We sell recording equipment to home and project studios and want our own vocal microphone, complete with its shock mount.
Singers and speakers face its side, and the buyer fits it to a stand they already own.

1. Volume: 20,000 sets a year.
2. A large-diaphragm condenser microphone of the one-inch class, 20 Hz to 20 kHz, that favours the front and rejects sound from behind.
3. It runs on 48 ± 4 V phantom power through two 6.8 kΩ feeds, drawing under 10 mA. Output is balanced, under 200 Ω.
4. The cable plugs in from below: three-pin male connector to IEC 61076-2-103.
5. Microphone no longer than 170 mm and no wider than 55 mm anywhere.
6. The guard in front of the capsule is at least 40% open.
7. It works in vocal booths at 5 to 40 °C, in the moisture of breath, for years.
8. The mount keeps footfall and desk knocks out of the recording. The microphone can move at least 4 mm up and down before anything touches. Without its stand joint, the mount is at most 125 mm across.
9. One hand opens the mount with 45 N or less while the other puts the microphone in. No tools.
10. On a vertical stand it tilts steplessly from upright to fully upside down, and holds any angle against 0.8 N·m when tightened by hand.
11. It fits 5/8-27 and 3/8-16 stands, with at least 8 mm of thread for each.
12. Microphone and mount together weigh at most 700 g, for light boom arms.
13. Our service bench must be able to bare the electronics without tools.
14. Works cost, parts and labour: at most 60 euros a set.

# The design

**What the brief comes down to**

1. **Load cases.** I budget 400 g for the microphone, so 3.9 N. Its middle sits about 75 mm from the tilt pivot, which gives 0.3 N·m. The mount adds about 2 N × 0.063 m = 0.13 N·m, so the 0.8 N·m asked leaves about 0.4 N·m for plug and cable pull. The other large load is the user's hand: a firm 4 N·m on whatever closes the housing.

**Making a front and a back**

2. **Capsule size.** The film spans Ø26 inside its clamp in a Ø34 capsule. A Ø40 capsule would also fit the 55 mm limit, but would beam more at high frequencies.

3. **Two plates back to back.** One thick plate would need cross-drilled passages to delay the sound from behind. Instead I use two identical 4 mm brass plates, each with 34 through holes and 34 blind ones. The pattern sits half a pitch off centre, so each through hole faces the other plate's solid back. Sound from behind must cross a 0.04 mm slit, arrives late and cancels. One part number serves both plates, which helps the cost aim.

4. **Gap and film.** Polyester film 6 µm thick stands 40 µm off the plate. Spacers of one foil set this gap at rim and centre. The front film's gold spot gives 8.85 pF/m × 340 mm² / 0.042 mm ≈ 72 pF. At 53 V the pull is about 7 Pa. With 50 N/m of tension the film would sag 7 × 0.013² / (4 × 50) = 5.9 µm even if its centre were free. The gold ends at Ø23, 1.5 mm short of the live clamp ring.

5. **Charge.** A permanently charged layer would save a circuit, but can lose charge over years of warm, moist use. I make 53 V on a second board. The clamped films keep dust and droplets out of the gaps; 0.3 mm slits in the spacers let the air pressure even out, but admit damp air.

**Fitting it into 170 mm**

6. **Boards.** Two 38 × 47 mm boards stand back to back on two steel rails. The same area in one row would add 47 mm to a 154 mm microphone and break the limit. One board carries the amplifier with its cable drivers, the other the polarising supply.

7. **A housing that opens by hand.** Two half shells would need screws, and so a tool. I trap a brass tube, Ø44 with a 1 mm wall, between head ring and end cap. The cap screws onto the base by an M22 × 1 thread; unscrewed, it lets the sleeve slide down off the boards. A key on the deck stops the sleeve turning. A 2 mm wall would add about 75 g and use most of the mass reserve.

8. **The cap's pull.** 4 N·m gives about 4 / (0.2 × 0.022) = 910 N, or 455 N for each rail. At its screw hole a rail has 2 × (6 − 2.7) = 6.6 mm², so 69 MPa. The two M2 head screws carry the same force at 455 / 2.07 = 220 MPa. DC01 yields from 140 MPa; the screws must be class 4.8, with 310 MPa proof stress. The zinc deck's bending and creep are still to be worked out.

9. **Capsule support.** A plastic saddle insulates the live plates. Its post is held to the deck only through two rubber isolators, and bosses limit their squeeze to 0.3 mm each.

10. **Guard.** Woven cloth is more open, but frays at cut edges. I choose 0.5 mm stainless sheet, perforated flat and then formed: 1.5 mm square holes, 2.25 mm apart down the wall. In front of the capsule it is at least 44% open. Plain edges take the solder, and a brass arch covers the seam.

**Floating, yet opened by one hand**

11. **Suspension.** Steel springs could be as soft, but they ring. Two covered elastic cords zigzag between hooks on a Ø96 steel ring and hooks on the cradle. The upper cord pulls down and outward, the lower one up and outward, so the cradle centres itself either way up. The handles' legs clear the ring by 7 mm; I allow 2 mm of that for sag.

12. **Grip.** A collar with a screw needs two hands. A split band of 0.6 mm steel, hardened after forming, squeezes a foam liner onto the sleeve and the end cap's Ø44 band. Two wire handles lever it open, as on a binder clip. I estimate 45 N of grip or more, so friction of 3.9 / 45 = 0.09 would hold the microphone at rest. Knocks and the foam's creep take from this; if aged liners slip, the band must be stiffer.

**Holding any angle**

13. **Tilt.** Teeth would give steps, so I use a 5 mm tongue between two Ø12 fibre washers. The far washer works at a mean radius of 4.4 mm, the near one only at about 3 mm, where a spacer 7 mm across flats presses it. For 0.8 N·m at a friction of 0.17, the stud must pull 0.8 / (0.17 × 0.0074) ≈ 640 N. That needs 0.2 × 640 × 0.004 = 0.51 N·m on a 25 mm wing knob. The zinc fork would need several kN to bend shut, so the knob presses this spacer through the near cheek.

**Making 20,000 a year**

- Zinc die castings for base, deck, cap, lug and swivel: the cost aim rules out cutting these from solid, and 20,000 a year carries the dies. They need draft; fits and threads are machined afterwards.
- Turned brass for head ring, sleeve, plates and clamp rings; turned acetal for the insulating bushes. The plates are lapped last, because a drill burr could bridge 40 µm.
- Stamped steel for rails, straps, uprights and band. The hooks' edges are tumbled to spare the cords.
- Bent stock for ring, arch and handles. Moulded saddle, isolators and knob; cold-headed stud.
- Foam liner cut with a steel-rule die; boards etched and populated.
- Foil cut by laser. The films are glued to their rings while stretched, then pierced and trimmed.
- Bought: connector insert, cords, ferrules, thread adapter, fibre washers, hexagon spacer, grommets, tags, nut, steel washers, screws and rivets.

**Order of assembly**

1. Stack each capsule half in a nest that centres the layers by their Ø34 rims; join the halves and screw on the saddle.
2. Fit isolators and capsule to the deck.
3. Solder the guard, arch and head ring, plate them, and screw them to the deck.
4. Join base, connector, rails and deck; add boards and wires.
5. Slide on the sleeve, tighten the cap and test.
6. Rivet the straps to the band and glue in the liner. Rivet the uprights to the ring and screw on the lug.
7. Set the cradle in the ring, spring in the handles, crimp the cords into loops and stretch them over the hooks.
8. Assemble the tilt joint and insert the microphone.

**Check against the brief**

1. Volume: the processes suit it, but 20,000 / 250 = 80 capsules a working day are stacked by hand; the time for this must be worked out.
2. One-inch class: met, film Ø26 inside its clamp. Response and rejection: to be tested.
3. Supply: about 3.5 mA estimated; the circuit isn't in the model yet. Once it is drawn up, current and output to be tested.
4. Connector: met by the base's standard face and the bought insert.
5. Size: met, 154 of 170 mm long and 48.6 of 55 mm wide over the arch's corners.
6. Guard: met, 1.5² / 2.25² = 44% against 40%.
7. 5 to 40 °C, moisture and life: to be tested.
8. Travel: 7 mm less sag, to be tested. Width: met, a 113 mm circle encloses ring and handles, of 125 mm allowed. Isolation: to be tested.
9. Opening force: estimated at 23 to 37 N, to be tested. No tools: met.
10. Range: met, 206°, which passes upright and inverted by 13° each. Holding: to be tested; the sum reaches 0.8 N·m with 0.51 N·m on the knob, with no reserve if friction is lower; a wider pressure spacer must provide one.
11. Threads: met, 10 mm of full 5/8-27 and 9 mm of 3/8-16, against 8 mm. The adapter's slot cuts away only about a tenth of the turn in the first 1.5 mm.
12. Mass: about 600 g estimated, to be weighed.
13. Service: no tools by design; with the microphone out of its mount, cap and sleeve come off by hand. Loosening the smooth cap is to be tested.
14. Cost: not costed; parts and labour must be priced against the 60 euros. Castings, repeated parts and the single-layer guard serve it.

**Trade-offs and open points**

- The guard has no inner gauze, so close singing needs a separate pop screen. The client has yet to be asked; if that won't do, gauze must line the guard, and the guard's holes must grow to keep 40% open through both.
- The stand socket's wall is only about 1 mm at the thread. Its strength isn't shown; if a sum finds it weak, the socket must be wider.
- The capsule's plastic post is not sized for a hard knock, and the capsule may rock near 24 Hz, inside the band. The post must be sized, and the isolators changed to shift or damp the rocking.
- The capsule layers have no pins; their centring depends on the nest.
- The cap is smooth, with a band about 9 mm high to grip. If a hand can't free it after 4 N·m, it needs flutes.
- The thread adapter has no seat of its own; the stand's shoulder draws it tight.
- Upside down, only the band's grip holds the microphone, perhaps over a singer's head. A second hold is missed. Before release, a slack safety cord from microphone to mount must be added and shown to catch it. Still to be worked out are an anchor on the microphone that passes through the open band, a clip that opens by hand, and a length that leaves the cradle's 7 mm of travel free. The model has no such cord yet.

design.py (build123d, millimetres) builds the pieces and their assembly, and ends with product, the parts list, where each made piece names the folder of its shop programs. Its other words: bodies: what moves as one, the first standing still; joins: how the copies of a body hold; joints: a tree, each at 0 in the pose drawn; after: joints that move first; holds_by: the pair that keeps a setting, or hand, or load; stops: copies that meet at the end of a range; cables: drawn only; order: each copy with the way it comes from, and how far; show: about six seconds of the product at work; stands: false if it is held, hung or bolted down; mounted: what a wall, door or bench holds; set: formed after fitting; comes_out: pulls right out; slings: cloth or cord fast to two bodies; bends: pressed aside as the other moves; in_place: wound, tied or threaded where it sits; limbs: a latch, tab or flap that bends as part of its piece; yearly: how many are made in a year; spec: the ratings, loads, sizes and flows of such a product. Part 1 of 2:

FILE: design.py
"""Side-address condenser microphone in an elastic shock mount with a tilt joint."""
from math import asin, cos, degrees, hypot, radians, sin, sqrt, tan

from build123d import *
from build123d.topology.shape_core import SkipClean


DRAFT, SEAT_DRAFT, ROOT_R = 1, 0.6, 0.4
M16, M2, M25, M4 = 1.6, 2, 2.5, 4
COARSE = {M16: 0.35, M2: 0.4, M25: 0.45, M4: 0.7}
M16_CLEAR, M2_CLEAR, M25_CLEAR, M4_CLEAR = 1.8, 2.2, 2.7, 4.3

# Microphone: z from the connector's mouth, the front toward -y
MIC_TURN = 60
SLEEVE_D, SLEEVE_BORE, SLEEVE_Z, SLEEVE_L = 44, 42, 27, 69
LEAD_IN, NOTCH_W, NOTCH_DEPTH, DECK_KEY_W, DECK_KEY_R = 0.3, 3.3, 2.2, 3, 21.9  # a key on the deck keeps the sleeve's front to the front
SEAT_Z = SLEEVE_Z + SLEEVE_L
CAP_Z, CAP_END_D, CAP_CONE_H, CAP_WALL, CAP_HUB_H = 7, 29, 11, 2, 9
BARREL_D = 20
CAP_THREAD, CAP_PITCH, THREAD_Z, RELIEF_Z, RELIEF_W, RELIEF_D = 22, 1, 9, 20, 2, 20.4
FLANGE_D, FLANGE_Z, FLANGE_T, WIRE_BORE = 41.6, 28, 3, 13
RIM_D, RIM_WALL, RIM_H, PAD_X, PAD_W = 39, 2, 6, 12, 10
FLOOR_Z = FLANGE_Z + FLANGE_T
# Male XLR face to IEC 61076-2-103
XLR_BORE, XLR_DEPTH, XLR_PIN_D, XLR_PIN_R, XLR_PIN_Z, XLR_CUP_Z = 15.9, 18, 2.38, 3.81, 5, 33
KEY_W, KEY_R, LATCH_D, LATCH_Z, LATCH_W, INSERT_SCREW_Z = 2.4, 9.1, 17.4, 4, 2, 25
PIN_COLLAR_D, PIN_COLLAR_Z, PIN_COLLAR_L = 3, 20, 2  # moulded into the insert
XLR_PINS = [(-XLR_PIN_R, 0), (XLR_PIN_R, 0), (0, XLR_PIN_R)]  # 1 ground, 2 hot, 3 cold

HEAD_D, HEAD_H, HEAD_CHAMFER, HEAD_LIP, HEAD_SOCKET = 46.5, 10, 0.3, 2.5, 44.3
HEAD_FLANGE_T, HEAD_BORE, GRILLE_SOCKET, HEAD_SCREW_R = 4, 24, 44, 14.5
WINDOW_L, WINDOW_W, WINDOW_R = 37, 16, 3.5  # lets the capsule through
HEAD_Z, GRILLE_Z = SEAT_Z - HEAD_LIP, SEAT_Z + HEAD_FLANGE_T
MESH_T, MESH_PITCH, MESH_HOLE, MESH_STEP, MESH_COLUMNS, MESH_ROWS = 0.5, 2.25, 1.5, 180 / 32, 15, 19
CROWN_FIELD, SHOULDER_ROWS, SHOULDER_HOLE, SEAM_GAP = 19.1, ((19.7, 21.1), (21.7, 26.5)), 1.3, 0.3
CROWN_Z, CROWN_R, CROWN_ANGLE, SHOULDER_R, GRILLE_TAPER = 153, 98, 12, 3.2, 1.6
ARCH_W, ARCH_T = 5, 1
CROWN_LAP, ARCH_SINK, ARCH_SLOT = 1.5, 1, 5.2  # the crown's webs end inside the wall, and the arch stands in two slots of the ring

# Frame and boards
RAIL_T, RAIL_BEND, TAB_CORNER = 2, 1, 0.8
DECK_T, DECK_WIRE_Y = 2, 8.5
GROMMET_D, GROMMET_NECK, GROMMET_BORE, GROMMET_LIP = 6, 4, 2, 1
DECK_Z = SEAT_Z - DECK_T
RAIL_X, RAIL_W, RAIL_WAIST, RAIL_PLAY, TAB_END_X = 19, 6, 6.5, 0.5, 11
RAIL_L, RAIL_SCREW_SPAN = DECK_Z - FLOOR_Z - RAIL_PLAY, DECK_Z - FLOOR_Z - RIM_H
BOARD_W, BOARD_H, BOARD_T, BOARD_SCREW_X = 38, 47, 1.6, 14.5
FINGER_W, FINGER_REACH, FINGER_Z, FINGER_PLAY, BOARD_NOTCH_R = 3, 8, 10, 0.2, 0.5  # a finger of each rail sets the board by a notch in its edge
BOARD_Y, BOARD_Z = RAIL_WAIST / 2 + RAIL_BEND + RAIL_T, (FLOOR_Z + DECK_Z) / 2
# Centre lines of strips: a number is a straight, a pair a bend (degrees, radius)
RAIL_TAB_PATH = [RAIL_WAIST / 2, (90, RAIL_BEND + RAIL_T / 2), RAIL_X - RAIL_T - RAIL_BEND - TAB_END_X]
AUDIO_PADS = {"gate": (0, 21), "pin1": (0, -21), "pin2": (4, -21), "pin3": (-4, -21), "12V": (-12, 20), "gnd": (-15.5, 20)}
POLAR_PADS = {"bias": (0, 21), "12V": (12, 20), "gnd": (15.5, 20)}

# Capsule: built along z from its middle plane
CAPSULE_D, CAPSULE_Z, ACTIVE_D, CLAMP_T, SCREW_CIRCLE_R, CLAMP_SCREWS = 34, 128, 26, 1.5, 15, 12
PLATE_T, AIR_GAP, FILM_T = 4, 0.04, 0.006
FILM_TENSION, GOLD_D = 50, 23  # N/m, kept by the clamp ring that the stretched film is glued to; the gold ends short of that ring
LEAK_W = 0.3  # a slit in the spacers evens out the weather's pressure within seconds, and passes no sound
VENT_D, VENT_PITCH, VENT_FIELD, VENT_BLIND = 1.1, 2.4, (3.5, 11.5), 2
BUSH_D, BUSH_GRIP, BUSH_L, BUSH_SEAT, CENTRE_HOLE = 4, 0.08, 3, 3.2, 2.4
RIM_SCREW_ANGLES, RIM_SCREW_DEPTH = (240, 300), 3.2
CLAMP_HOLES = [p.position for p in PolarLocations(SCREW_CIRCLE_R, CLAMP_SCREWS, 180 / CLAMP_SCREWS)]
TIE_HOLES = [Vector(SCREW_CIRCLE_R, 0), Vector(-SCREW_CIRCLE_R, 0)]  # the screws that join the halves
LAYER_HOLES = [(M16_CLEAR, at.X, at.Y) for at in (*CLAMP_HOLES, *TIE_HOLES)]
# Half a pitch off centre, so that each through hole faces the other plate's solid back, and sound must cross the slit between them
VENTS = [((i + 0.5) * VENT_PITCH, j * VENT_PITCH, (i + j) % 2) for i in range(-5, 5) for j in range(-5, 6)
         if VENT_FIELD[0] < hypot(i + 0.5, j) * VENT_PITCH < VENT_FIELD[1]]
FACE_Z = AIR_GAP / 2 + PLATE_T
FILM_Z = FACE_Z + AIR_GAP
TAG_D, TAG_T = 3.6, 0.3
SADDLE_W, SADDLE_WALL, SADDLE_ARC, SADDLE_SPAN, POST_W, POST_WEB, POST_RIB = 9, 2.5, 42, 25, 14, 4.4, 2
POST_SCREW_X, BOSS_D, PILOT_D, PILOT_DEPTH, POST_WASHER_D, POST_WASHER_T = 4.5, 4.4, 1.8, 10, 8, 0.8
# The deck lies between two rubber isolators. The screws seat on the saddle's bosses, whose length sets the squeeze, and only rubber touches the deck
PAD_SIZE, PAD_CORNER, PAD_T, PAD_SQUEEZE, PAD_NECK_D, PAD_NECK_L = (18, 10), 3, 2, 0.3, 6.4, 0.9
POST_Z, BOSS_Z = SEAT_Z + PAD_T - PAD_SQUEEZE, DECK_Z - PAD_T + PAD_SQUEEZE

# Shock mount: z from the ring's middle, the tilt joint toward -x
MOUNT_Z = 35.5
RING_D, RING_W, RING_H, RING_EDGE = 96, 5, 6, 0.5
RING_IN = RING_D / 2 - RING_W
BAND_BORE, BAND_T, BAND_H = 47, 0.6, 41
BAND_ARC, BAND_FLAT, CURL_R, CURL_ANGLE, CURL_TAIL, CURL_W = 163, 1.5, 1.1, 260, 0.8, 13
KEEPER_W, KEEPER_L, KEEPER_ANGLE, KEEPER_PRELOAD = 4, 6, 178, 2  # a tab each side of the curl springs the handle's legs onto the band
BAND_PRELOAD, JAW_ROOT = 16, 60  # degrees: the free band closes further than it sits; each half flexes about this place
BAND_R = BAND_BORE / 2 + BAND_T
LINER_T, LINER_H, LINER_ARC = 2, 40, 160
STRIP_T, STRAP_W, RIVET_Z, RIVET_D, RIVET_HOLE = 1, 6, 12.5, 2, 2.1
TAIL_D, TAIL_T = 3.4, 0.4  # the strap rivets are pressed flat inside the band, under the liner
UPRIGHT_W, UPRIGHT_WAIST, UPRIGHT_END_W, UPRIGHT_NECK, UPRIGHT_TIP_R, SINK_D = 7, 5, 5, 11, 2, 3.2
UPRIGHT_X = sqrt(RING_IN**2 - (UPRIGHT_W / 2) ** 2) - STRIP_T
STRAP_ANGLES, UPRIGHT_ANGLES = (45, 135, 225, 315), (0, 90, 180, 270)
CORD_D, CORD_BEND = 3, 2
# Each cord is a fifth shorter than its way round the hooks; its ends lie side by side in an oval ferrule, which is pressed down on them
CRIMP_BORE, CRIMP_WALL, CRIMP_L, LAP_L, LAP_SPACING = (5.6, 2.3), 0.5, 12, 16, 3.1
HOOK_R = 2.1
WIRE_D, WIRE_BEND, HANDLE_H, HANDLE_REACH = 2, 4, 22, 49
FULCRUM_ANGLE, HANDLE_KNEE, PIN_GAP = 108, 10, 2
# Centre lines, from the middle of each piece
STRAP_PATH = [29, (-90, 2), 5, (-90, 2), 4, (-130, HOOK_R), 3.5]
UPRIGHT_PATH = [12.5, (-135, HOOK_R), 5]
BAND_PATH = [(BAND_ARC, BAND_R - BAND_T / 2), BAND_FLAT, (-CURL_ANGLE, CURL_R + BAND_T / 2), CURL_TAIL]
KEEPER_PATH = [*BAND_PATH[:2], (-KEEPER_ANGLE, CURL_R + BAND_T / 2), KEEPER_L]
STRAP_START, UPRIGHT_START, BAND_START = (BAND_R + STRIP_T / 2, 0), (UPRIGHT_X + STRIP_T / 2, 0), (BAND_R - BAND_T / 2, 0)

# Tilt joint
PIVOT_X, SWIVEL_LEAN, KNOB_TURN = -63, 22, 12
BLADE_T, BLADE_R, LUG_W, LUG_H, LUG_CORNER, LUG_BACK, LUG_LIP_R = 5, 8.5, 21, 15, 3.5, -54, 44
LUG_GROOVE_Z, LUG_GROOVE_W = 5.3, 1.6
LUG_SCREW_ANGLES, LUG_POCKET = (171.5, 188.5), (5, 2.5)
SWIVEL_D, SOCKET_Z, SWIVEL_L, SOCKET_D, FLUTES, FLUTE_DEPTH = 17, 15, 27, 18.5, 40, 0.2
SLOT_DEPTH, SPOT_Y, SPOT_D, NUT_Y, NUT_AF, NUT_H, HEX_POCKET = 9.5, 6.5, 10, 5.3, 7, 3.2, 7.2
STAND_THREAD, STAND_PITCH, STAND_DEPTH, SOCKET_BORE, SOCKET_DEPTH = 15.875, 25.4 / 27, 12, 15, 13.5  # 5/8-27 microphone stand thread
ADAPTER_THREAD, ADAPTER_PITCH, ADAPTER_L = 9.525, 25.4 / 16, 9  # 3/8-16 stand thread
# The fork is too stiff to bend, so the knob presses on a hexagon spacer that slides through the near cheek
FRICTION_D, FRICTION_T, SLOT_PLAY, PRESSER_L, WASHER_D, WASHER_T = 12, 1, 0.4, 4, 9, 0.8
STACK_Y = BLADE_T / 2 + FRICTION_T
SLOT_W = 2 * STACK_Y + SLOT_PLAY
KNOB_SPAN, KNOB_L, HUB_D, HUB_END_D, WING_T, WING_L = 25, 14, 9, 7.5, 3, 8.5
STUD_D, STUD_L, NECK_D, NECK_L, COLLAR_D, COLLAR_T, SPIGOT_D, SPIGOT_L = M4, 17.5, 3.55, 1.2, 7, 1.5, 4.5, 12


def polar(r, angle, z=0):
    return Vector(r * cos(radians(angle)), r * sin(radians(angle)), z)


def taper(length, draft=DRAFT):
    return length * tan(radians(draft))


def walk(start, heading, path):
    """Place and heading at the start of a centre line and after each of its steps."""
    spots = [(Vector(start), heading)]
    for step in path:
        at, heading = spots[-1]
        if isinstance(step, tuple):
            angle, radius = step
            spots.append((at + polar(2 * radius * sin(radians(abs(angle) / 2)), heading + angle / 2), heading + angle))
        else:
            spots.append((at + polar(step, heading), heading))
    return spots


def bend_centre(start, heading, path, index):
    at, heading = walk(start, heading, path)[index]
    angle, radius = path[index]
    return at + polar(radius, heading + (90 if angle > 0 else -90))


def strip(start, heading, path, t):
    """Section of a strip of thickness t that follows a centre line."""
    spots = walk(start, heading, path)
    with BuildSketch() as section:
        with BuildLine():
            sides = [[at + polar(side * t / 2, way + 90) for at, way in spots] for side in (1, -1)]
            for side in sides:
                for step, a, b, (_, way) in zip(path, side, side[1:], spots):
                    if isinstance(step, tuple):
                        TangentArc(a, b, tangent=polar(1, way))
                    else:
                        Line(a, b)
            Line(sides[0][0], sides[1][0])
            Line(sides[0][-1], sides[1][-1])
        make_face()
    return section.sketch


def spun(*points, mode=Mode.ADD):
    """Revolves a section of (radius, z) points about z; a third number rounds that corner."""
    with BuildSketch(Plane.XZ) as section:
        Polygon(*[point[:2] for point in points], align=None)
        for r, z, rounding in [point for point in points if len(point) > 2]:
            fillet(section.vertices().sort_by_distance((r, z))[0], rounding)
    revolve(section.sketch, Axis.Z, mode=mode)


def rod(d, at, along, length, mode=Mode.ADD):
    add(Solid.make_cylinder(d / 2, length, Plane(Vector(at), z_dir=Vector(along))), mode=mode)


def bore(d, at, along, depth):
    rod(d, at, along, depth, Mode.SUBTRACT)


def washer(outer, inner, t):
    with BuildPart() as part:
        spun((inner / 2, 0), (outer / 2, 0), (outer / 2, t), (inner / 2, t))
    return part.part


def grille_path(lift, foot_z, crown_angle=CROWN_ANGLE, lean=GRILLE_TAPER):
    """Start and centre line from the crown down to foot_z, lifted off the middle of the mesh."""
    start = (0, CROWN_Z - MESH_T / 2 + lift)
    top = [(-crown_angle, CROWN_R + lift), (crown_angle - 90 - lean, SHOULDER_R + lift)]
    return start, [*top, (walk(start, 0, top)[-1][0].Y - foot_z) / cos(radians(lean))]


GRILLE_START, GRILLE_PATH = grille_path(0, GRILLE_Z)
WALL_TOP, WALL_HEADING = walk(GRILLE_START, 0, GRILLE_PATH)[2]
WALL_ROWS = [MESH_HOLE + k * MESH_PITCH for k in range(MESH_ROWS)]
COLUMN_ANGLES = [(k + 0.5) * MESH_STEP - 90 for k in range(-MESH_COLUMNS, MESH_COLUMNS)]
SKIRT_R, SKIRT_Z = WALL_TOP.X - taper(CROWN_LAP, GRILLE_TAPER) - MESH_T, WALL_TOP.Y - CROWN_LAP
DOME_ANGLE = degrees(asin((SKIRT_R - SHOULDER_R) / (CROWN_R - SHOULDER_R)))


def opening(path):
    """The place of an opening at the end of a centre line that starts at the crown."""
    at, way = walk(GRILLE_START, 0, path)[-1]
    return Plane((at.X, 0, at.Y), (0, 1, 0), (-sin(radians(way)), 0, cos(radians(way)))).location


def wall_sector(angle, rows=()):
    with BuildPart() as part:
        revolve(Rot(0, 0, -angle / 2) * (Plane.XZ * strip(WALL_TOP, WALL_HEADING, GRILLE_PATH[2:], MESH_T)), Axis.Z, angle)
        for down in rows:
            with Locations(opening([*GRILLE_PATH[:2], down])):
                Box(MESH_HOLE, MESH_HOLE, 2 * MESH_T, mode=Mode.SUBTRACT)
    return part.part


def make_grille_wall():
    """The front half, one column of openings in a pattern. Plain lands at its edges take the solder."""
    land_angle = 90 - MESH_COLUMNS * MESH_STEP
    column, land = wall_sector(MESH_STEP, WALL_ROWS), wall_sector(land_angle)
    with SkipClean():
        return (Rot(0, 0, -land_angle / 2) * land).fuse(
            *[Rot(0, 0, angle) * column for angle in COLUMN_ANGLES], Rot(0, 0, land_angle / 2 - 180) * land, glue=True)


def crown_openings():
    """A square grid in the top, and two rows over the shoulder in line with the wall's columns; the outer row runs out at the rim."""
    grid = [((i + 0.5) * MESH_PITCH, -(j + 0.5) * MESH_PITCH) for i in range(-9, 9) for j in range(1, 9)]
    with BuildSketch() as openings:
        with Locations(*[(x, y) for x, y in grid if hypot(abs(x) + MESH_HOLE / 2, y - MESH_HOLE / 2) < CROWN_FIELD]):
            Rectangle(MESH_HOLE, MESH_HOLE)
        for inner, outer in SHOULDER_ROWS:
            with PolarLocations((inner + outer) / 2, len(COLUMN_ANGLES), COLUMN_ANGLES[0], len(COLUMN_ANGLES) * MESH_STEP):
                Rectangle(outer - inner, SHOULDER_HOLE)
    return openings.sketch


def make_grille_crown():
    start, path = grille_path(0, SKIRT_Z, DOME_ANGLE, 0)
    openings = Pos(0, 0, CROWN_Z) * crown_openings()
    with BuildPart() as part:
        revolve(Plane.XZ * strip(start, 0, path, MESH_T), Axis((0, 0, 0), (0, 0, -1)), 180)
        split(bisect_by=Plane.XZ.offset(SEAM_GAP))
        extrude(openings, SKIRT_Z - CROWN_Z - MESH_T, mode=Mode.SUBTRACT)
    return part.part


ARCH_START, ARCH_PATH = grille_path((MESH_T + ARCH_T) / 2, HEAD_Z + HEAD_H - ARCH_SINK)


def make_arch():
    with BuildPart() as part:
        extrude(Plane.XZ * strip(ARCH_START, 0, ARCH_PATH, ARCH_T), ARCH_W / 2, both=True)
        mirror(about=Plane.YZ)
    return part.part


def make_head_ring():
    top = HEAD_Z + HEAD_H
    with BuildPart() as part:
        spun((HEAD_SOCKET / 2, HEAD_Z + LEAD_IN), (HEAD_SOCKET / 2 + LEAD_IN, HEAD_Z), (HEAD_D / 2, HEAD_Z), (HEAD_D / 2, top), (GRILLE_SOCKET / 2, top),
             (GRILLE_SOCKET / 2, GRILLE_Z), (HEAD_BORE / 2, GRILLE_Z), (HEAD_BORE / 2, SEAT_Z), (HEAD_SOCKET / 2, SEAT_Z))
        chamfer(part.edges().filter_by(GeomType.CIRCLE).group_by(SortBy.RADIUS)[-1], HEAD_CHAMFER)
        with BuildSketch(Plane.XY.offset(SEAT_Z)):
            RectangleRounded(WINDOW_L, WINDOW_W, WINDOW_R)
            with Locations((0, HEAD_SCREW_R), (0, -HEAD_SCREW_R)):
                Circle(M2 / 2)
        extrude(amount=HEAD_FLANGE_T, mode=Mode.SUBTRACT)
        with Locations((0, 0, top)):
            Box(HEAD_D + 1, ARCH_SLOT, 2 * ARCH_SINK, mode=Mode.SUBTRACT)
    return part.part


def make_sleeve():
    r, inner = SLEEVE_D / 2, SLEEVE_BORE / 2
    with BuildPart() as part:
        spun((inner, 0), (r, 0), (r, SLEEVE_L), (inner + LEAD_IN, SLEEVE_L), (inner, SLEEVE_L - LEAD_IN))
        with Locations((0, -r, SLEEVE_L)):
            Box(NOTCH_W, r, 2 * NOTCH_DEPTH, mode=Mode.SUBTRACT)
    return part.part


def make_cap(bore_d=CAP_THREAD, bore_taper=0):
    r, knee, hub = SLEEVE_D / 2, CAP_Z + CAP_CONE_H, CAP_Z + CAP_HUB_H
    hub_r, gutter, lean = CAP_THREAD / 2 + CAP_WALL, CAP_Z + 5, taper(SLEEVE_Z - knee)
    with BuildPart() as part:
        spun((bore_d / 2, CAP_Z), (CAP_END_D / 2, CAP_Z, 0.8), (r - lean, knee, 1), (r, SLEEVE_Z), (r - CAP_WALL, SLEEVE_Z),
             (r - CAP_WALL - 2 * lean, knee + 0.5, 1), (hub_r + 2.3, gutter, 0.8), (hub_r + 0.2, gutter, 0.8), (hub_r, hub), (bore_d / 2 + bore_taper, hub))
    return part.part


def frame_end(section, floor_z, tapped):
    """A (radius, z) section that ends at the flange's edge, and on it a rim with a seat and a cross hole for each rail."""
    top = floor_z + RIM_H
    with BuildPart() as part:
        spun((0, top), *section, (FLANGE_D / 2 - taper(floor_z - section[-1][1]), floor_z), (RIM_D / 2, floor_z, ROOT_R), (RIM_D / 2 - taper(RIM_H), top))
        with BuildSketch(Plane.XY.offset(top)):
            Circle(RIM_D / 2 - RIM_WALL)
            with GridLocations(2 * PAD_X + PAD_W, 0, 2, 1):
                RectangleRounded(PAD_W, PAD_W, 1.5, mode=Mode.SUBTRACT)
        extrude(amount=-RIM_H, taper=2 * DRAFT, mode=Mode.SUBTRACT)
        fillet(part.faces().filter_by(Plane.XY).filter_by_position(Axis.Z, floor_z - 0.1, floor_z + 0.1).sort_by(SortBy.AREA)[-1].outer_wire().edges(), ROOT_R)
        with BuildSketch(Plane.XY.offset(top)), PolarLocations(RAIL_X - RAIL_T - taper(RIM_H, SEAT_DRAFT), 2):
            Rectangle(2 * RAIL_T, RAIL_W + RAIL_PLAY, align=(Align.MIN, Align.CENTER))
        extrude(amount=-RIM_H, taper=SEAT_DRAFT, mode=Mode.SUBTRACT)
        if tapped:
            bore(M25, (-RIM_D / 2, 0, floor_z + RIM_H / 2), (1, 0, 0), RIM_D)
    return part.part

def make_base(barrel=None):
    """barrel: the (radius, z) section below the flange, from the bore's floor round to the neck."""
    b, t, x = BARREL_D / 2, CAP_THREAD / 2, XLR_BORE / 2
    section = barrel or [
        (x, FLANGE_Z), (x, LATCH_Z + LATCH_W), (LATCH_D / 2, LATCH_Z + LATCH_W), (LATCH_D / 2, LATCH_Z), (x, LATCH_Z), (x, 0),
        (b - 0.4, 0), (b, 0.4), (b, THREAD_Z), (t, THREAD_Z + CAP_PITCH), (t, RELIEF_Z), (RELIEF_D / 2, RELIEF_Z),
        (RELIEF_D / 2, RELIEF_Z + RELIEF_W), (t, RELIEF_Z + RELIEF_W), (t, FLANGE_Z, ROOT_R)]
    wire_hole = [(0, FLOOR_Z), (WIRE_BORE / 2 + 0.1, FLOOR_Z), (WIRE_BORE / 2, FLANGE_Z)]
    end = frame_end([*wire_hole, *section, (FLANGE_D / 2, FLANGE_Z)], FLOOR_Z, tapped=not barrel)
    with BuildPart() as part:
        add(end)
        with BuildSketch():
            with Locations((0, -KEY_R)):
                Rectangle(KEY_W, 3, align=(Align.CENTER, Align.MIN))
        extrude(amount=XLR_DEPTH, taper=SEAT_DRAFT, mode=Mode.SUBTRACT)
        if not barrel:
            bore(M2_CLEAR, (0, -RIM_D / 2, INSERT_SCREW_Z), (0, 1, 0), RIM_D / 2)
    return part.part


def make_deck(tapped=True):
    """Built from its upper face, rim upward."""
    end = frame_end([(0, 0), (FLANGE_D / 2, 0)], DECK_T, tapped)
    with BuildPart() as part:
        add(end)
        with BuildSketch(), Locations((0, -DECK_KEY_R)):
            RectangleRounded(DECK_KEY_W, 2, ROOT_R, align=(Align.CENTER, Align.MIN))
        extrude(amount=DECK_T, taper=DRAFT)
        for d, x, y in ((M2_CLEAR, 0, HEAD_SCREW_R), (PAD_NECK_D, POST_SCREW_X, 0), (GROMMET_NECK, 0, DECK_WIRE_Y)):
            for side in (1, -1):
                bore(d, (side * x, side * y, 0), (0, 0, 1), DECK_T)
    return part.part


def make_rail():
    """Built about its middle. It is straight, so the cap's pull only stretches it, and it fits either way up."""
    with BuildPart() as part:
        with Locations((RAIL_X, 0, 0)):
            Box(RAIL_T, RAIL_W, RAIL_L, align=(Align.MAX, Align.CENTER, Align.CENTER))
        with Locations((RAIL_X, -FINGER_REACH / 2, FINGER_Z), (RAIL_X, FINGER_REACH / 2, -FINGER_Z)):
            Box(RAIL_T, FINGER_REACH, FINGER_W, align=(Align.MAX, Align.CENTER, Align.CENTER))
        board_tab = extrude(strip((RAIL_X - RAIL_T / 2, 0), 90, RAIL_TAB_PATH, RAIL_T), RAIL_W / 2, both=True)
        mirror(board_tab, Plane.XZ)
        fillet(part.edges().group_by(Axis.X)[0].filter_by(Axis.Y) + part.edges().filter_by(Axis.X).filter_by(lambda e: abs(e.center().Z) > RAIL_W), TAB_CORNER)
        for end in (1, -1):
            bore(M25_CLEAR, (RAIL_X, 0, end * RAIL_SCREW_SPAN / 2), (-1, 0, 0), RAIL_T)
        bore(M2, (BOARD_SCREW_X, -BOARD_Y, 0), (0, 1, 0), 2 * BOARD_Y)
    return part.part


def make_board():
    with BuildPart() as part:
        with BuildSketch():
            Rectangle(BOARD_W, BOARD_H)
            with GridLocations(2 * BOARD_SCREW_X, 0, 2, 1):
                Circle(M2_CLEAR / 2, mode=Mode.SUBTRACT)
            with Locations((RAIL_X, FINGER_Z), (-RAIL_X, -FINGER_Z)):
                RectangleRounded(2 * (RAIL_T + FINGER_PLAY), FINGER_W + 2 * FINGER_PLAY, BOARD_NOTCH_R, mode=Mode.SUBTRACT)
        extrude(amount=BOARD_T)
    return part.part


def make_audio_board():
    return make_board()


def make_polarising_board():
    return make_board()


def make_backplate():
    with BuildPart() as part:
        with BuildSketch():
            Circle(CAPSULE_D / 2)
            Circle(CENTRE_HOLE / 2, mode=Mode.SUBTRACT)
            with Locations(*CLAMP_HOLES, TIE_HOLES[1]):
                Circle(M16 / 2, mode=Mode.SUBTRACT)
            with Locations(TIE_HOLES[0]):
                Circle(M16_CLEAR / 2, mode=Mode.SUBTRACT)
            with Locations(*[(x, y) for x, y, through in VENTS if through]):
                Circle(VENT_D / 2, mode=Mode.SUBTRACT)
        extrude(amount=PLATE_T)
        with Locations(*[(x, y, PLATE_T) for x, y, through in VENTS if not through]):
            Hole(VENT_D / 2, VENT_BLIND)
        bore(BUSH_D, (0, 0, 0), (0, 0, 1), BUSH_SEAT)
        for angle in RIM_SCREW_ANGLES:
            bore(M16, polar(CAPSULE_D / 2, angle, PLATE_T / 2), polar(-1, angle), RIM_SCREW_DEPTH)
    return part.part


def capsule_layer(t, opening):
    with BuildPart() as part:
        with BuildSketch():
            Circle(CAPSULE_D / 2)
            if opening:
                Circle(opening / 2, mode=Mode.SUBTRACT)
            with Locations(*CLAMP_HOLES, *TIE_HOLES):
                Circle(M16_CLEAR / 2, mode=Mode.SUBTRACT)
        extrude(amount=t)
    return part.part


def make_clamp_ring():
    return capsule_layer(CLAMP_T, ACTIVE_D)


def make_spacer():
    ring = capsule_layer(AIR_GAP, ACTIVE_D)
    with BuildPart() as part:
        add(ring)
        Box(LEAK_W, CAPSULE_D, 1, align=(Align.CENTER, Align.MAX, Align.CENTER), mode=Mode.SUBTRACT)
    return part.part


def make_centre_spacer():
    """Of the spacers' foil, and on the same lapped face, so that the gap at the front film's terminal is that at its rim."""
    return washer(TAG_D, M16_CLEAR, AIR_GAP)


def make_front_diaphragm():
    return capsule_layer(FILM_T, M16_CLEAR)


def make_rear_diaphragm():
    return capsule_layer(FILM_T, 0)


def make_bush():
    """The centre screw's insulating nut. It is pressed in from the back and stays under the plate's face, so the rear film is free."""
    r = (BUSH_D + BUSH_GRIP) / 2
    with BuildPart() as part:
        spun((M16 / 2, 0), (r, 0), (r, BUSH_L - LEAD_IN), (r - LEAD_IN, BUSH_L), (M16 / 2, BUSH_L))
    return part.part


def saddle_outline(inset):
    r, foot = CAPSULE_D / 2, POST_Z - CAPSULE_Z
    with BuildSketch() as outline:
        Circle(r + SADDLE_WALL - inset)
        Polygon((0, -2 * inset), polar(2 * r, 270 - SADDLE_ARC), polar(2 * r, 270 + SADDLE_ARC), align=None, mode=Mode.INTERSECT)
        Rectangle(SADDLE_SPAN - 2 * inset, 4 * r, mode=Mode.INTERSECT)
        Rectangle(POST_W - 2 * inset, -foot - inset, align=(Align.CENTER, Align.MAX))
        Circle(r + inset, mode=Mode.SUBTRACT)
    return outline.sketch


def make_saddle(drilled=True):
    r, foot = CAPSULE_D / 2, POST_Z - CAPSULE_Z
    with BuildPart() as part:
        loft([saddle_outline(0), Pos(0, 0, SADDLE_W / 2) * saddle_outline(0.05)], ruled=True)
        with BuildSketch(Plane.XY.offset(SADDLE_W / 2)) as scoop:
            Rectangle(POST_W - 2 * POST_RIB, -foot - POST_RIB, align=(Align.CENTER, Align.MAX))
            Circle(r + SADDLE_WALL, mode=Mode.SUBTRACT)
            fillet(scoop.vertices(), 1)
        extrude(amount=(POST_WEB - SADDLE_W) / 2, mode=Mode.SUBTRACT)
        fillet(part.faces().filter_by(Plane.XY).sort_by(Axis.Z)[1].edges(), 2 * ROOT_R)
        mirror(about=Plane.XY)
        for side in (1, -1):
            pilot = Plane((side * POST_SCREW_X, BOSS_Z - CAPSULE_Z, 0), z_dir=(0, 1, 0))
            rod(BOSS_D, pilot.origin, pilot.z_dir, POST_Z - BOSS_Z + 1)
            add(Solid.make_cone(PILOT_D / 2, PILOT_D / 2 - taper(PILOT_DEPTH, SEAT_DRAFT), PILOT_DEPTH, pilot), mode=Mode.SUBTRACT)
            for angle in RIM_SCREW_ANGLES * drilled:
                bore(M16_CLEAR, polar(r - 1, angle, side * (FACE_Z - PLATE_T / 2)), polar(1, angle), SADDLE_WALL + 1.5)
    return part.part


def make_isolator():
    """A pad with two necks that reach into the deck's holes."""
    with BuildPart() as part:
        with BuildSketch():
            RectangleRounded(*PAD_SIZE, PAD_CORNER)
        extrude(amount=PAD_T)
        for x in (POST_SCREW_X, -POST_SCREW_X):
            rod(PAD_NECK_D, (x, 0, 0), (0, 0, -1), PAD_NECK_L)
            bore(BOSS_D, (x, 0, PAD_T), (0, 0, -1), PAD_T + PAD_NECK_L)
    return part.part


def make_ring():
    with BuildPart() as part:
        add(washer(RING_D, 2 * RING_IN, RING_H).moved(Pos(0, 0, -RING_H / 2)))
        fillet(part.edges().filter_by(GeomType.CIRCLE), RING_EDGE)
        for angle in UPRIGHT_ANGLES:
            with Locations(Plane(polar(RING_D / 2, angle), z_dir=polar(1, angle))):
                CounterSinkHole(RIVET_HOLE / 2, SINK_D / 2, RING_W + 1, 90)
        for angle in LUG_SCREW_ANGLES:
            bore(M25_CLEAR, polar(RING_D / 2, angle), polar(-1, angle), RING_W + 1)
    return part.part


def tip_corners(part, start, path):
    tip = walk(start, 90, path)[-1][0]
    return part.edges().filter_by(lambda e: e.length < 2 * STRIP_T and hypot(e.center().X - tip.X, e.center().Z - tip.Y) < 0.01)


def make_upright():
    end, half = UPRIGHT_END_W / 2, UPRIGHT_W / 2
    with BuildPart() as part:
        extrude(Plane.XZ * strip(UPRIGHT_START, 90, UPRIGHT_PATH, STRIP_T), end, both=True)
        with BuildSketch(Plane.YZ.offset(UPRIGHT_X)):
            Polygon((-half, 0), (half, 0), (half, UPRIGHT_WAIST), (end, UPRIGHT_NECK), (-end, UPRIGHT_NECK), (-half, UPRIGHT_WAIST), align=None)
        extrude(amount=STRIP_T)
        fillet(tip_corners(part, UPRIGHT_START, UPRIGHT_PATH), UPRIGHT_TIP_R)
        mirror(about=Plane.XY)
        bore(RIVET_HOLE, (UPRIGHT_X, 0, 0), (1, 0, 0), STRIP_T)
    return part.part


def make_strap():
    with BuildPart() as part:
        extrude(Plane.XZ * strip(STRAP_START, 90, STRAP_PATH, STRIP_T), STRAP_W / 2, both=True)
        fillet(tip_corners(part, STRAP_START, STRAP_PATH), TAB_CORNER)
        bore(RIVET_HOLE, (BAND_R, 0, RIVET_Z), (1, 0, 0), STRIP_T)
        mirror(about=Plane.XY)
    return part.part


def make_band():
    with BuildPart() as part:
        extrude(strip(BAND_START, 90, [BAND_PATH[0], BAND_FLAT / 2], BAND_T), BAND_H / 2, both=True)
        at, way = walk(BAND_START, 90, [BAND_PATH[0], BAND_FLAT / 2])[-1]
        extrude(strip(at, way, [BAND_FLAT / 2, *BAND_PATH[2:]], BAND_T), CURL_W / 2, both=True)
        for z in (HANDLE_H / 2, -HANDLE_H / 2):
            extrude(Pos(0, 0, z) * strip(at, way, [BAND_FLAT / 2, *KEEPER_PATH[2:]], BAND_T), KEEPER_W / 2, both=True)
        mirror(about=Plane.XZ)
        for angle in STRAP_ANGLES:
            for z in (RIVET_Z, -RIVET_Z):
                bore(RIVET_HOLE, (0, 0, z), polar(1, angle), BAND_R + 1)
    return part.part


def make_liner():
    r = (BAND_BORE - LINER_T) / 2
    with BuildPart() as part:
        extrude(strip(polar(r, -LINER_ARC), 90 - LINER_ARC, [(2 * LINER_ARC, r)], LINER_T), LINER_H / 2, both=True)
    return part.part


CURL_AT = bend_centre(BAND_START, 90, BAND_PATH, 2)
FULCRUM = polar(BAND_R + WIRE_D / 2, FULCRUM_ANGLE)


def handle_corners():
    """Corners of the wire from end to end, and the bend radius at each."""
    knee = Axis(FULCRUM, polar(1, FULCRUM_ANGLE + 90)).intersect(Plane(CURL_AT, z_dir=CURL_AT))
    tip, up = FULCRUM + polar(HANDLE_REACH, FULCRUM_ANGLE - 90), Vector(0, 0, HANDLE_H / 2)
    half = [CURL_AT + Vector(0, 0, PIN_GAP / 2), CURL_AT + up, Vector(knee) + up, tip + up]
    return half + [Vector(p.X, p.Y, -p.Z) for p in half[::-1]], [WIRE_BEND, HANDLE_KNEE, WIRE_BEND, WIRE_BEND, HANDLE_KNEE, WIRE_BEND]


def wire(corners, radii, d):
    """Round stock along straights between corners, with a bend at each."""
    with BuildPart() as part:
        with BuildLine() as path:
            start = corners[0]
            for before, corner, after, radius in zip(corners, corners[1:], corners[2:], radii):
                a, b = (corner - before).normalized(), (after - corner).normalized()
                back = radius * tan(radians(a.get_angle(b) / 2))
                Line(start, corner - a * back)
                start = corner + b * back
                TangentArc(corner - a * back, start, tangent=a)
            Line(start, corners[-1])
        with BuildSketch(Plane(corners[0], z_dir=corners[1] - corners[0])):
            Circle(d / 2)
        sweep(path=path.wire())
    return part.part


def make_handle():
    return wire(*handle_corners(), WIRE_D)


def cord_corners():
    """The cord turns at both edges of every hook."""
    outer, inner = bend_centre(UPRIGHT_START, 90, UPRIGHT_PATH, 1), bend_centre(STRAP_START, 90, STRAP_PATH, 5)
    sink = HOOK_R - (STRIP_T + CORD_D) / 2 + 0.1
    corners = []
    for upright, strap in zip(UPRIGHT_ANGLES, STRAP_ANGLES):
        corners += [polar(outer.X - sink, upright, outer.Y + sink) + polar(side * (UPRIGHT_END_W / 2 + 1), upright + 90) for side in (-1, 1)]
        corners += [polar(inner.X, strap, inner.Y - sink) + polar(side * (STRAP_W / 2 + 0.5), strap + 90) for side in (-1, 1)]
    return corners[6:] + corners[:6]


CORD = cord_corners()
SPAN = CORD[0] - CORD[-1]  # the ferrule lies in this span, behind the microphone
CRIMP = Plane(CORD[-1] + SPAN / 2, SPAN.cross(Vector(0, 0, 1)), SPAN).location * Rot(0, -degrees(asin(LAP_SPACING / SPAN.length)), 0)


def make_cord():
    first, last = [(CRIMP * Pos(side * LAP_SPACING / 2, 0, -side * LAP_L / 2)).position for side in (1, -1)]
    return wire([first, *CORD, last], [CORD_BEND] * len(CORD), CORD_D)


def make_crimp():
    with BuildPart() as part:
        with BuildSketch():
            SlotOverall(*[size + 2 * CRIMP_WALL for size in CRIMP_BORE])
            SlotOverall(*CRIMP_BORE, mode=Mode.SUBTRACT)
        extrude(amount=CRIMP_L / 2, both=True)
    return part.part


def make_lug(tapped=True):
    with BuildPart() as part:
        with BuildSketch(Plane.XZ):
            with Locations((LUG_BACK, 0)):
                RectangleRounded(RING_D / 4, LUG_H, LUG_CORNER, align=(Align.MIN, Align.CENTER))
        extrude(amount=LUG_W / 2, both=True, taper=DRAFT)
        with BuildSketch(Plane.XZ):
            with Locations((PIVOT_X, 0)):
                Circle(BLADE_R)
            Polygon((PIVOT_X, -BLADE_R), (LUG_BACK + LUG_CORNER, 0.3 - LUG_H / 2), (LUG_BACK + LUG_CORNER, LUG_H / 2 - 0.3), (PIVOT_X, BLADE_R), align=None)
            with Locations((PIVOT_X, 0)):
                Circle(M4_CLEAR / 2, mode=Mode.SUBTRACT)
        extrude(amount=BLADE_T / 2, both=True)
        Cylinder(LUG_LIP_R, LUG_H + 1, mode=Mode.SUBTRACT)
        # The ring's seat, and a groove above and below it
        for z, width in ((0, RING_H + 0.2), (LUG_GROOVE_Z, LUG_GROOVE_W), (-LUG_GROOVE_Z, LUG_GROOVE_W)):
            low, high = z - width / 2, z + width / 2
            spun((0, low - 0.1), (LUG_LIP_R, low - 0.1), (RING_D / 2, low, ROOT_R), (RING_D / 2, high, ROOT_R), (LUG_LIP_R, high + 0.1), (0, high + 0.1), mode=Mode.SUBTRACT)
        bore(LUG_POCKET[0], (-RING_IN, 0, 0), (-1, 0, 0), RING_W + LUG_POCKET[1])
        fillet(part.edges(Select.LAST).sort_by(Axis.X)[0], ROOT_R)
        for angle in LUG_SCREW_ANGLES * tapped:
            bore(M25, polar(RING_IN, angle), polar(1, angle), 12)
    return part.part


def make_swivel(machined=True):
    r = SWIVEL_D / 2
    with BuildPart() as part:
        with BuildSketch(Plane.XZ):
            with BuildLine():
                Polyline((0, r), (0, -SOCKET_Z), (r + taper(SOCKET_Z, SEAT_DRAFT), -SOCKET_Z), (r, 0))
                RadiusArc((0, r), (r, 0), r)
            make_face()
        revolve()
        with BuildSketch(Plane.XY.offset(-SWIVEL_L)):
            Polygon(*[polar(SOCKET_D / 2 - FLUTE_DEPTH * (k % 2), 180 * k / FLUTES) for k in range(2 * FLUTES)], align=None)
        extrude(amount=SWIVEL_L - SOCKET_Z, taper=SEAT_DRAFT)
        with BuildSketch(Plane.XZ.offset(-NUT_Y), Plane.XZ.offset(r)):
            RegularPolygon(HEX_POCKET / 2, 6, major_radius=False, rotation=30)
        extrude(amount=-r, mode=Mode.SUBTRACT)
        bore(SPOT_D, (0, -SPOT_Y, 0), (0, -1, 0), r)
        stock, draft = (0, 0) if machined else (0.3, DRAFT)
        with BuildSketch(Plane.XY.offset(r)):
            Rectangle(2 * SOCKET_D, SLOT_W - stock)
        extrude(amount=stock - r - SLOT_DEPTH, taper=draft, mode=Mode.SUBTRACT)
        with BuildSketch(Plane.XY.offset(-SWIVEL_L)):
            Circle(SOCKET_BORE / 2 - stock)
        extrude(amount=SOCKET_DEPTH - stock, taper=2 * draft, mode=Mode.SUBTRACT)
        if machined:
            bore(M4_CLEAR, (0, -r, 0), (0, 1, 0), SWIVEL_D)
            bore(STAND_THREAD, (0, 0, -SWIVEL_L), (0, 0, 1), STAND_DEPTH)
    return part.part


def make_stud():
    # The spigot's knurl carries the knob's torque; it is drawn smooth
    with BuildPart() as part:
        spun((0, -STUD_L), (STUD_D / 2, -STUD_L), (STUD_D / 2, -NECK_L), (NECK_D / 2, -NECK_L), (NECK_D / 2, 0), (COLLAR_D / 2, 0),
             (COLLAR_D / 2, COLLAR_T), (SPIGOT_D / 2, COLLAR_T), (SPIGOT_D / 2, SPIGOT_L), (0, SPIGOT_L))
    return part.part


def make_knob():
    stud = make_stud()
    with BuildPart() as part:
        spun((0, 0), (COLLAR_D / 2, 0), (HUB_D / 2, 0.1), (HUB_END_D / 2, KNOB_L - 0.1), (0, KNOB_L))
        with BuildSketch(Plane.XZ):
            with Locations((0, KNOB_L - 0.4 - WING_L / 2)):
                RectangleRounded(KNOB_SPAN, WING_L, 0.8)
        extrude(amount=WING_T / 2, both=True, taper=2 * DRAFT)
        add(stud, mode=Mode.SUBTRACT)
    return part.part


def make_screw(d, length, head_d, head_h):
    with BuildPart() as part:
        spun((0, -length), (d / 2, -length), (d / 2, 0), (head_d / 2, 0), (head_d / 2, head_h / 2), (head_d * 0.3, head_h), (0, head_h))
    return part.part

def make_rivet(grip, sunk=False):
    with BuildPart() as part:
        r, head = RIVET_D / 2, RIVET_D * 0.875
        if sunk:
            spun((0, -grip - 1.2), (head * 0.75, -grip - 0.8), (head, -grip), (r, -grip), (r, r - SINK_D / 2), (SINK_D / 2, 0), (r, 0.3), (0, 0.4))
        else:
            spun((0, -grip - TAIL_T), (TAIL_D / 2, -grip - TAIL_T), (TAIL_D / 2, -grip), (r, -grip), (r, 0), (head, 0), (head * 0.75, 0.8), (0, 1.2))
    return part.part


def make_hexagon(bore_d, length):
    with BuildPart() as part:
        with BuildSketch():
            RegularPolygon(NUT_AF / 2, 6, major_radius=False, rotation=30)
            Circle(bore_d / 2, mode=Mode.SUBTRACT)
        extrude(amount=length)
    return part.part


def make_grommet():
    with BuildPart() as part:
        add(washer(GROMMET_D, GROMMET_BORE, DECK_T + 2 * GROMMET_LIP).moved(Pos(0, 0, -GROMMET_LIP)))
        add(washer(GROMMET_D, GROMMET_NECK, DECK_T), mode=Mode.SUBTRACT)
    return part.part


def make_adapter():
    with BuildPart() as part:
        add(washer(STAND_THREAD, ADAPTER_THREAD, ADAPTER_L))
        Box(STAND_THREAD, 1.5, 3, mode=Mode.SUBTRACT)
    return part.part


def make_xlr_insert():
    pin = make_xlr_pin()
    with BuildPart() as part:
        with BuildSketch(Plane.XY.offset(XLR_DEPTH)):
            Circle(XLR_BORE / 2 - 0.05)
        extrude(amount=FLANGE_Z - XLR_DEPTH)
        with Locations(*XLR_PINS):
            add(pin, mode=Mode.SUBTRACT)
        bore(M2, (0, -XLR_BORE / 2, INSERT_SCREW_Z), (0, 1, 0), 4)
    return part.part


def make_xlr_pin():
    with BuildPart() as part:
        rod(XLR_PIN_D, (0, 0, XLR_PIN_Z), (0, 0, 1), XLR_CUP_Z - XLR_PIN_Z)
        fillet(part.edges().sort_by(Axis.Z)[0], 1)
        rod(PIN_COLLAR_D, (0, 0, PIN_COLLAR_Z), (0, 0, 1), PIN_COLLAR_L)
    return part.part


def make_tag():
    with BuildPart() as part:
        extrude(Plane.XZ * strip((1, TAG_T / 2), 0, [1, (35, 1), 2.5], TAG_T), 0.7, both=True)
        add(washer(TAG_D, 1.7, TAG_T))
    return part.part


def on(at, outward):
    """The place of a screw or rivet whose head bears at a point."""
    return Location(Plane(Vector(at), z_dir=Vector(outward)))


MIC, MOUNT = Rot(0, 0, MIC_TURN), Pos(0, 0, MOUNT_Z)
SIDES = [MIC, MIC * Rot(0, 0, 180)]
BOARDS = [side * Pos(0, -BOARD_Y, BOARD_Z) * Rot(90, 0, 0) for side in SIDES]
HALVES = [side * Pos(0, 0, CAPSULE_Z) * Rot(90, 0, 0) for side in SIDES]
RIM_SEATS = [half * Rot(0, 0, angle) * Pos(CAPSULE_D / 2 + SADDLE_WALL, 0, FACE_Z - PLATE_T / 2) * Rot(0, 90, 0) * Rot(0, 0, 180)
             for half in HALVES for angle in RIM_SCREW_ANGLES]
TAGS = [HALVES[0] * Pos(0, 0, FILM_Z + FILM_T) * Rot(0, 0, -90), RIM_SEATS[-1]]
CORDS = [MOUNT, MOUNT * Rot(180, 0, 90)]
SWIVEL = MOUNT * Pos(PIVOT_X, -SLOT_PLAY / 2, 0) * Rot(0, SWIVEL_LEAN, 0)
KNOB = MOUNT * Pos(PIVOT_X, -STACK_Y - PRESSER_L - WASHER_T, 0) * Rot(90, 0, 0) * Rot(0, 0, 90 - KNOB_TURN)

if __name__ == "__main__":
    wall, crown, rail, grommet = make_grille_wall(), make_grille_crown(), make_rail(), make_grommet()
    backplate, bush, spacer, clamp_ring = make_backplate(), make_bush(), make_spacer(), make_clamp_ring()
    upright, strap, handle, cord, friction_washer = make_upright(), make_strap(), make_handle(), make_cord(), washer(FRICTION_D, M4_CLEAR, FRICTION_T)
    xlr_pin, tag, crimp, isolator, post_washer = make_xlr_pin(), make_tag(), make_crimp(), make_isolator(), washer(POST_WASHER_D, M25_CLEAR, POST_WASHER_T)
    m16 = {length: make_screw(M16, length, 3.2, 1.3) for length in (4, 5, 8)}
    m2 = make_screw(M2, 6, 4, 1.6)
    m25 = {length: make_screw(M25, length, 4.7, 1.4) for length in (8, 10)}
    post_screw = make_screw(2.2, 9.5, 4.2, 1.8)
    strap_rivet, ring_rivet = make_rivet(STRIP_T + BAND_T), make_rivet(RING_D / 2 - UPRIGHT_X, sunk=True)
    clamp_top = FILM_Z + FILM_T + CLAMP_T
    assembly = Compound(children=[
        *[side * wall for side in SIDES],  # Grille wall
        *[side * crown for side in SIDES],  # Grille crown
        MIC * make_arch(),  # Grille arch-1
        MIC * make_head_ring(),  # Head ring-1
        MIC * Pos(0, 0, SLEEVE_Z) * make_sleeve(),  # Sleeve-1
        MIC * make_cap(),  # End cap-1
        MIC * make_base(),  # Base-1
        MIC * make_xlr_insert(),  # XLR insert-1
        *[MIC * Pos(x, y) * xlr_pin for x, y in XLR_PINS],  # XLR pin
        MIC * on((0, -CAP_THREAD / 2, INSERT_SCREW_Z), (0, -1, 0)) * m2,  # Insert screw-1
        *[side * Pos(0, 0, BOARD_Z) * rail for side in SIDES],  # Rail
        *[side * on((RAIL_X, 0, BOARD_Z + end * RAIL_SCREW_SPAN / 2), (1, 0, 0)) * m25[8] for end in (-1, 1) for side in SIDES],  # Rail screw
        MIC * Pos(0, 0, SEAT_Z) * Rot(0, 180, 0) * make_deck(),  # Deck-1
        *[side * Pos(0, DECK_WIRE_Y, DECK_Z) * grommet for side in SIDES],  # Grommet
        *[side * on((0, HEAD_SCREW_R, DECK_Z), (0, 0, -1)) * m2 for side in SIDES],  # Head screw
        BOARDS[0] * make_audio_board(),  # Audio board-1
        BOARDS[1] * make_polarising_board(),  # Polarising board-1
        *[board * Pos(x, 0, BOARD_T) * m2 for board in BOARDS for x in (BOARD_SCREW_X, -BOARD_SCREW_X)],  # Board screw
        *[MIC * Pos(0, 0, z) * Rot(flip, 0, 0) * isolator for z, flip in ((SEAT_Z, 0), (DECK_Z, 180))],  # Isolator
        HALVES[0] * make_saddle(),  # Saddle-1
        *[side * on((POST_SCREW_X, 0, BOSS_Z), (0, 0, -1)) * post_washer for side in SIDES],  # Post washer
        *[side * on((POST_SCREW_X, 0, BOSS_Z - POST_WASHER_T), (0, 0, -1)) * post_screw for side in SIDES],  # Post screw
        *[half * Pos(0, 0, AIR_GAP / 2) * backplate for half in HALVES],  # Backplate
        *[half * Pos(0, 0, AIR_GAP / 2 + BUSH_SEAT - BUSH_L) * bush for half in HALVES],  # Centre bush
        *[half * Pos(0, 0, z) * spacer for half, z in ((HALVES[0], FACE_Z), (HALVES[1], FACE_Z), (HALVES[0], -AIR_GAP / 2))],  # Spacer
        HALVES[0] * Pos(0, 0, FACE_Z) * make_centre_spacer(),  # Centre spacer-1
        HALVES[0] * Pos(0, 0, FILM_Z) * make_front_diaphragm(),  # Front diaphragm-1
        HALVES[1] * Pos(0, 0, FILM_Z) * make_rear_diaphragm(),  # Rear diaphragm-1
        *[half * Pos(0, 0, FILM_Z + FILM_T) * clamp_ring for half in HALVES],  # Clamp ring
        *[half * Pos(at.X, at.Y, clamp_top) * m16[4] for half in HALVES for at in CLAMP_HOLES],  # Clamp screw
        *[half * Pos(SCREW_CIRCLE_R, 0, clamp_top) * m16[8] for half in HALVES],  # Tie screw
        *[place * tag for place in TAGS],  # Solder tag
        TAGS[0] * Pos(0, 0, TAG_T) * m16[4],  # Centre screw-1
        *[seat * Pos(0, 0, TAG_T * (seat is TAGS[1])) * m16[5] for seat in RIM_SEATS],  # Rim screw
        MOUNT * make_band(),  # Clamp band-1
        MOUNT * make_liner(),  # Liner-1
        *[MOUNT * Rot(0, 0, angle) * strap for angle in STRAP_ANGLES],  # Strap
        *[MOUNT * on(polar(BAND_R + STRIP_T, a, z), polar(1, a)) * strap_rivet for a in STRAP_ANGLES for z in (RIVET_Z, -RIVET_Z)],  # Strap rivet
        *[MOUNT * Rot(flip, 0, 0) * handle for flip in (0, 180)],  # Handle
        *[place * cord for place in CORDS],  # Cord
        *[place * CRIMP * crimp for place in CORDS],  # Cord crimp
        MOUNT * make_ring(),  # Outer ring-1
        *[MOUNT * Rot(0, 0, angle) * upright for angle in UPRIGHT_ANGLES],  # Upright
        *[MOUNT * on(polar(RING_D / 2, a), polar(1, a)) * ring_rivet for a in UPRIGHT_ANGLES],  # Ring rivet
        MOUNT * make_lug(),  # Lug-1
        *[MOUNT * on(polar(RING_IN - 0.05, a), polar(-1, a)) * m25[10] for a in LUG_SCREW_ANGLES],  # Lug screw
        SWIVEL * make_swivel(),  # Swivel-1
        *[MOUNT * on((PIVOT_X, side * BLADE_T / 2, 0), (0, side, 0)) * friction_washer for side in (1, -1)],  # Friction washer
        SWIVEL * Pos(0, NUT_Y, 0) * Rot(-90, 0, 0) * make_hexagon(STUD_D, NUT_H),  # Nut-1
        SWIVEL * Pos(0, SLOT_PLAY / 2 - STACK_Y, 0) * Rot(90, 0, 0) * make_hexagon(M4_CLEAR, PRESSER_L),  # Pressure spacer-1
        KNOB * Pos(0, 0, -WASHER_T) * washer(WASHER_D, M4_CLEAR, WASHER_T),  # Washer-1
        KNOB * make_stud(),  # Stud-1
        KNOB * make_knob(),  # Wing knob-1
        SWIVEL * Pos(0, 0, -SWIVEL_L) * make_adapter(),  # Thread adapter-1
    ])


def made(folder, material, finish, **more):
    return {"folder": folder, "material": material, "finish": finish, **more}


def copies(piece, last=1, first=1):
    return [f"{piece}-{k}" for k in range(first, last + 1)]


def thread(male, d, pitch, z0, z1):
    return {"male": male, "d": d, "pitch": pitch, "from": [0, 0, z0], "to": [0, 0, z1]}


def spot(place, x=0, y=0, z=0):
    return list((place * Pos(x, y, z)).position)


def toward(place, x=0, y=0, z=0):
    return list((place * Pos(x, y, z)).position - place.position)


def put(names, direction, travel):
    return {"put": names if isinstance(names, list) else [names], "from": list(direction), "travel": travel}


def capsule_half(k, spacers, more=()):
    """Steps that lay the film, tight on its ring, on backplate k. The capsule is stacked by hand, in a nest that centres each layer by its rim."""
    out = toward(HALVES[k - 1], z=1)
    layers = [spacers, f"@film {k}", copies("Clamp screw", k * CLAMP_SCREWS, (k - 1) * CLAMP_SCREWS + 1), *more]
    return [{"put": [f"Backplate-{k}"]}, put(f"Centre bush-{k}", toward(HALVES[k - 1], z=-1), 10), *[put(layer, out, 10) for layer in layers]]


def jaw(name, side, handle, strap):
    """One side of the band, which its handle levers open."""
    root = polar(BAND_R - BAND_T / 2, side * JAW_ROOT)
    return {"name": name, "of": "Clamp band-1", "box": [[-BAND_BORE, min(0, side * BAND_BORE), -BAND_H], [root.X, max(0, side * BAND_BORE), BAND_H]],
            "at": list(root), "axis": [0, 0, -side], "range": [0, SQUEEZE], "with": [handle, f"Strap-{strap}", *copies("Strap rivet", 2 * strap, 2 * strap - 1)]}


def lead(finish, *points):
    """A hook-up wire through (place, direction) pairs."""
    return {"d": 1, "finish": finish, "through": [["microphone", *point] for point in points]}


def pad(board, xy, side=1, leaving=1):
    return spot(BOARDS[board], *xy, BOARD_T * (side > 0)), toward(BOARDS[board], z=side * leaving)


UP, DOWN, FRONT, BACK = [0, 0, 1], [0, 0, -1], toward(MIC, y=-1), toward(MIC, y=1)
TAG_END = (4.6, 0, 1.8)
FILMS = {1: "Front diaphragm-1", 2: "Rear diaphragm-1"}
TILT_RANGE, SQUEEZE, FLOAT = (-171, 35), 5, 5
KNOB_FREE, KNOB_OUT = -180, -7 * 360
LIFT_RANGE = (MOUNT_Z + LINER_H / 2 - HEAD_Z, 70)
BLACK, DARK_NICKEL = "#1b1b1d paint", "#3a3735 chrome"  # the second is glossy black nickel
XLR = "XLR male insert, 3 pins, IEC 61076-2-103"
product = {
    "name": "Condenser microphone with shock mount",
    "yearly": 20000,
    "pieces": {
        "Grille wall": made("grille_wall", "stainless steel 304", DARK_NICKEL),
        "Grille crown": made("grille_crown", "stainless steel 304", DARK_NICKEL),
        "Grille arch": made("arch", "brass C260", DARK_NICKEL),
        "Head ring": made("head_ring", "brass C360", DARK_NICKEL),
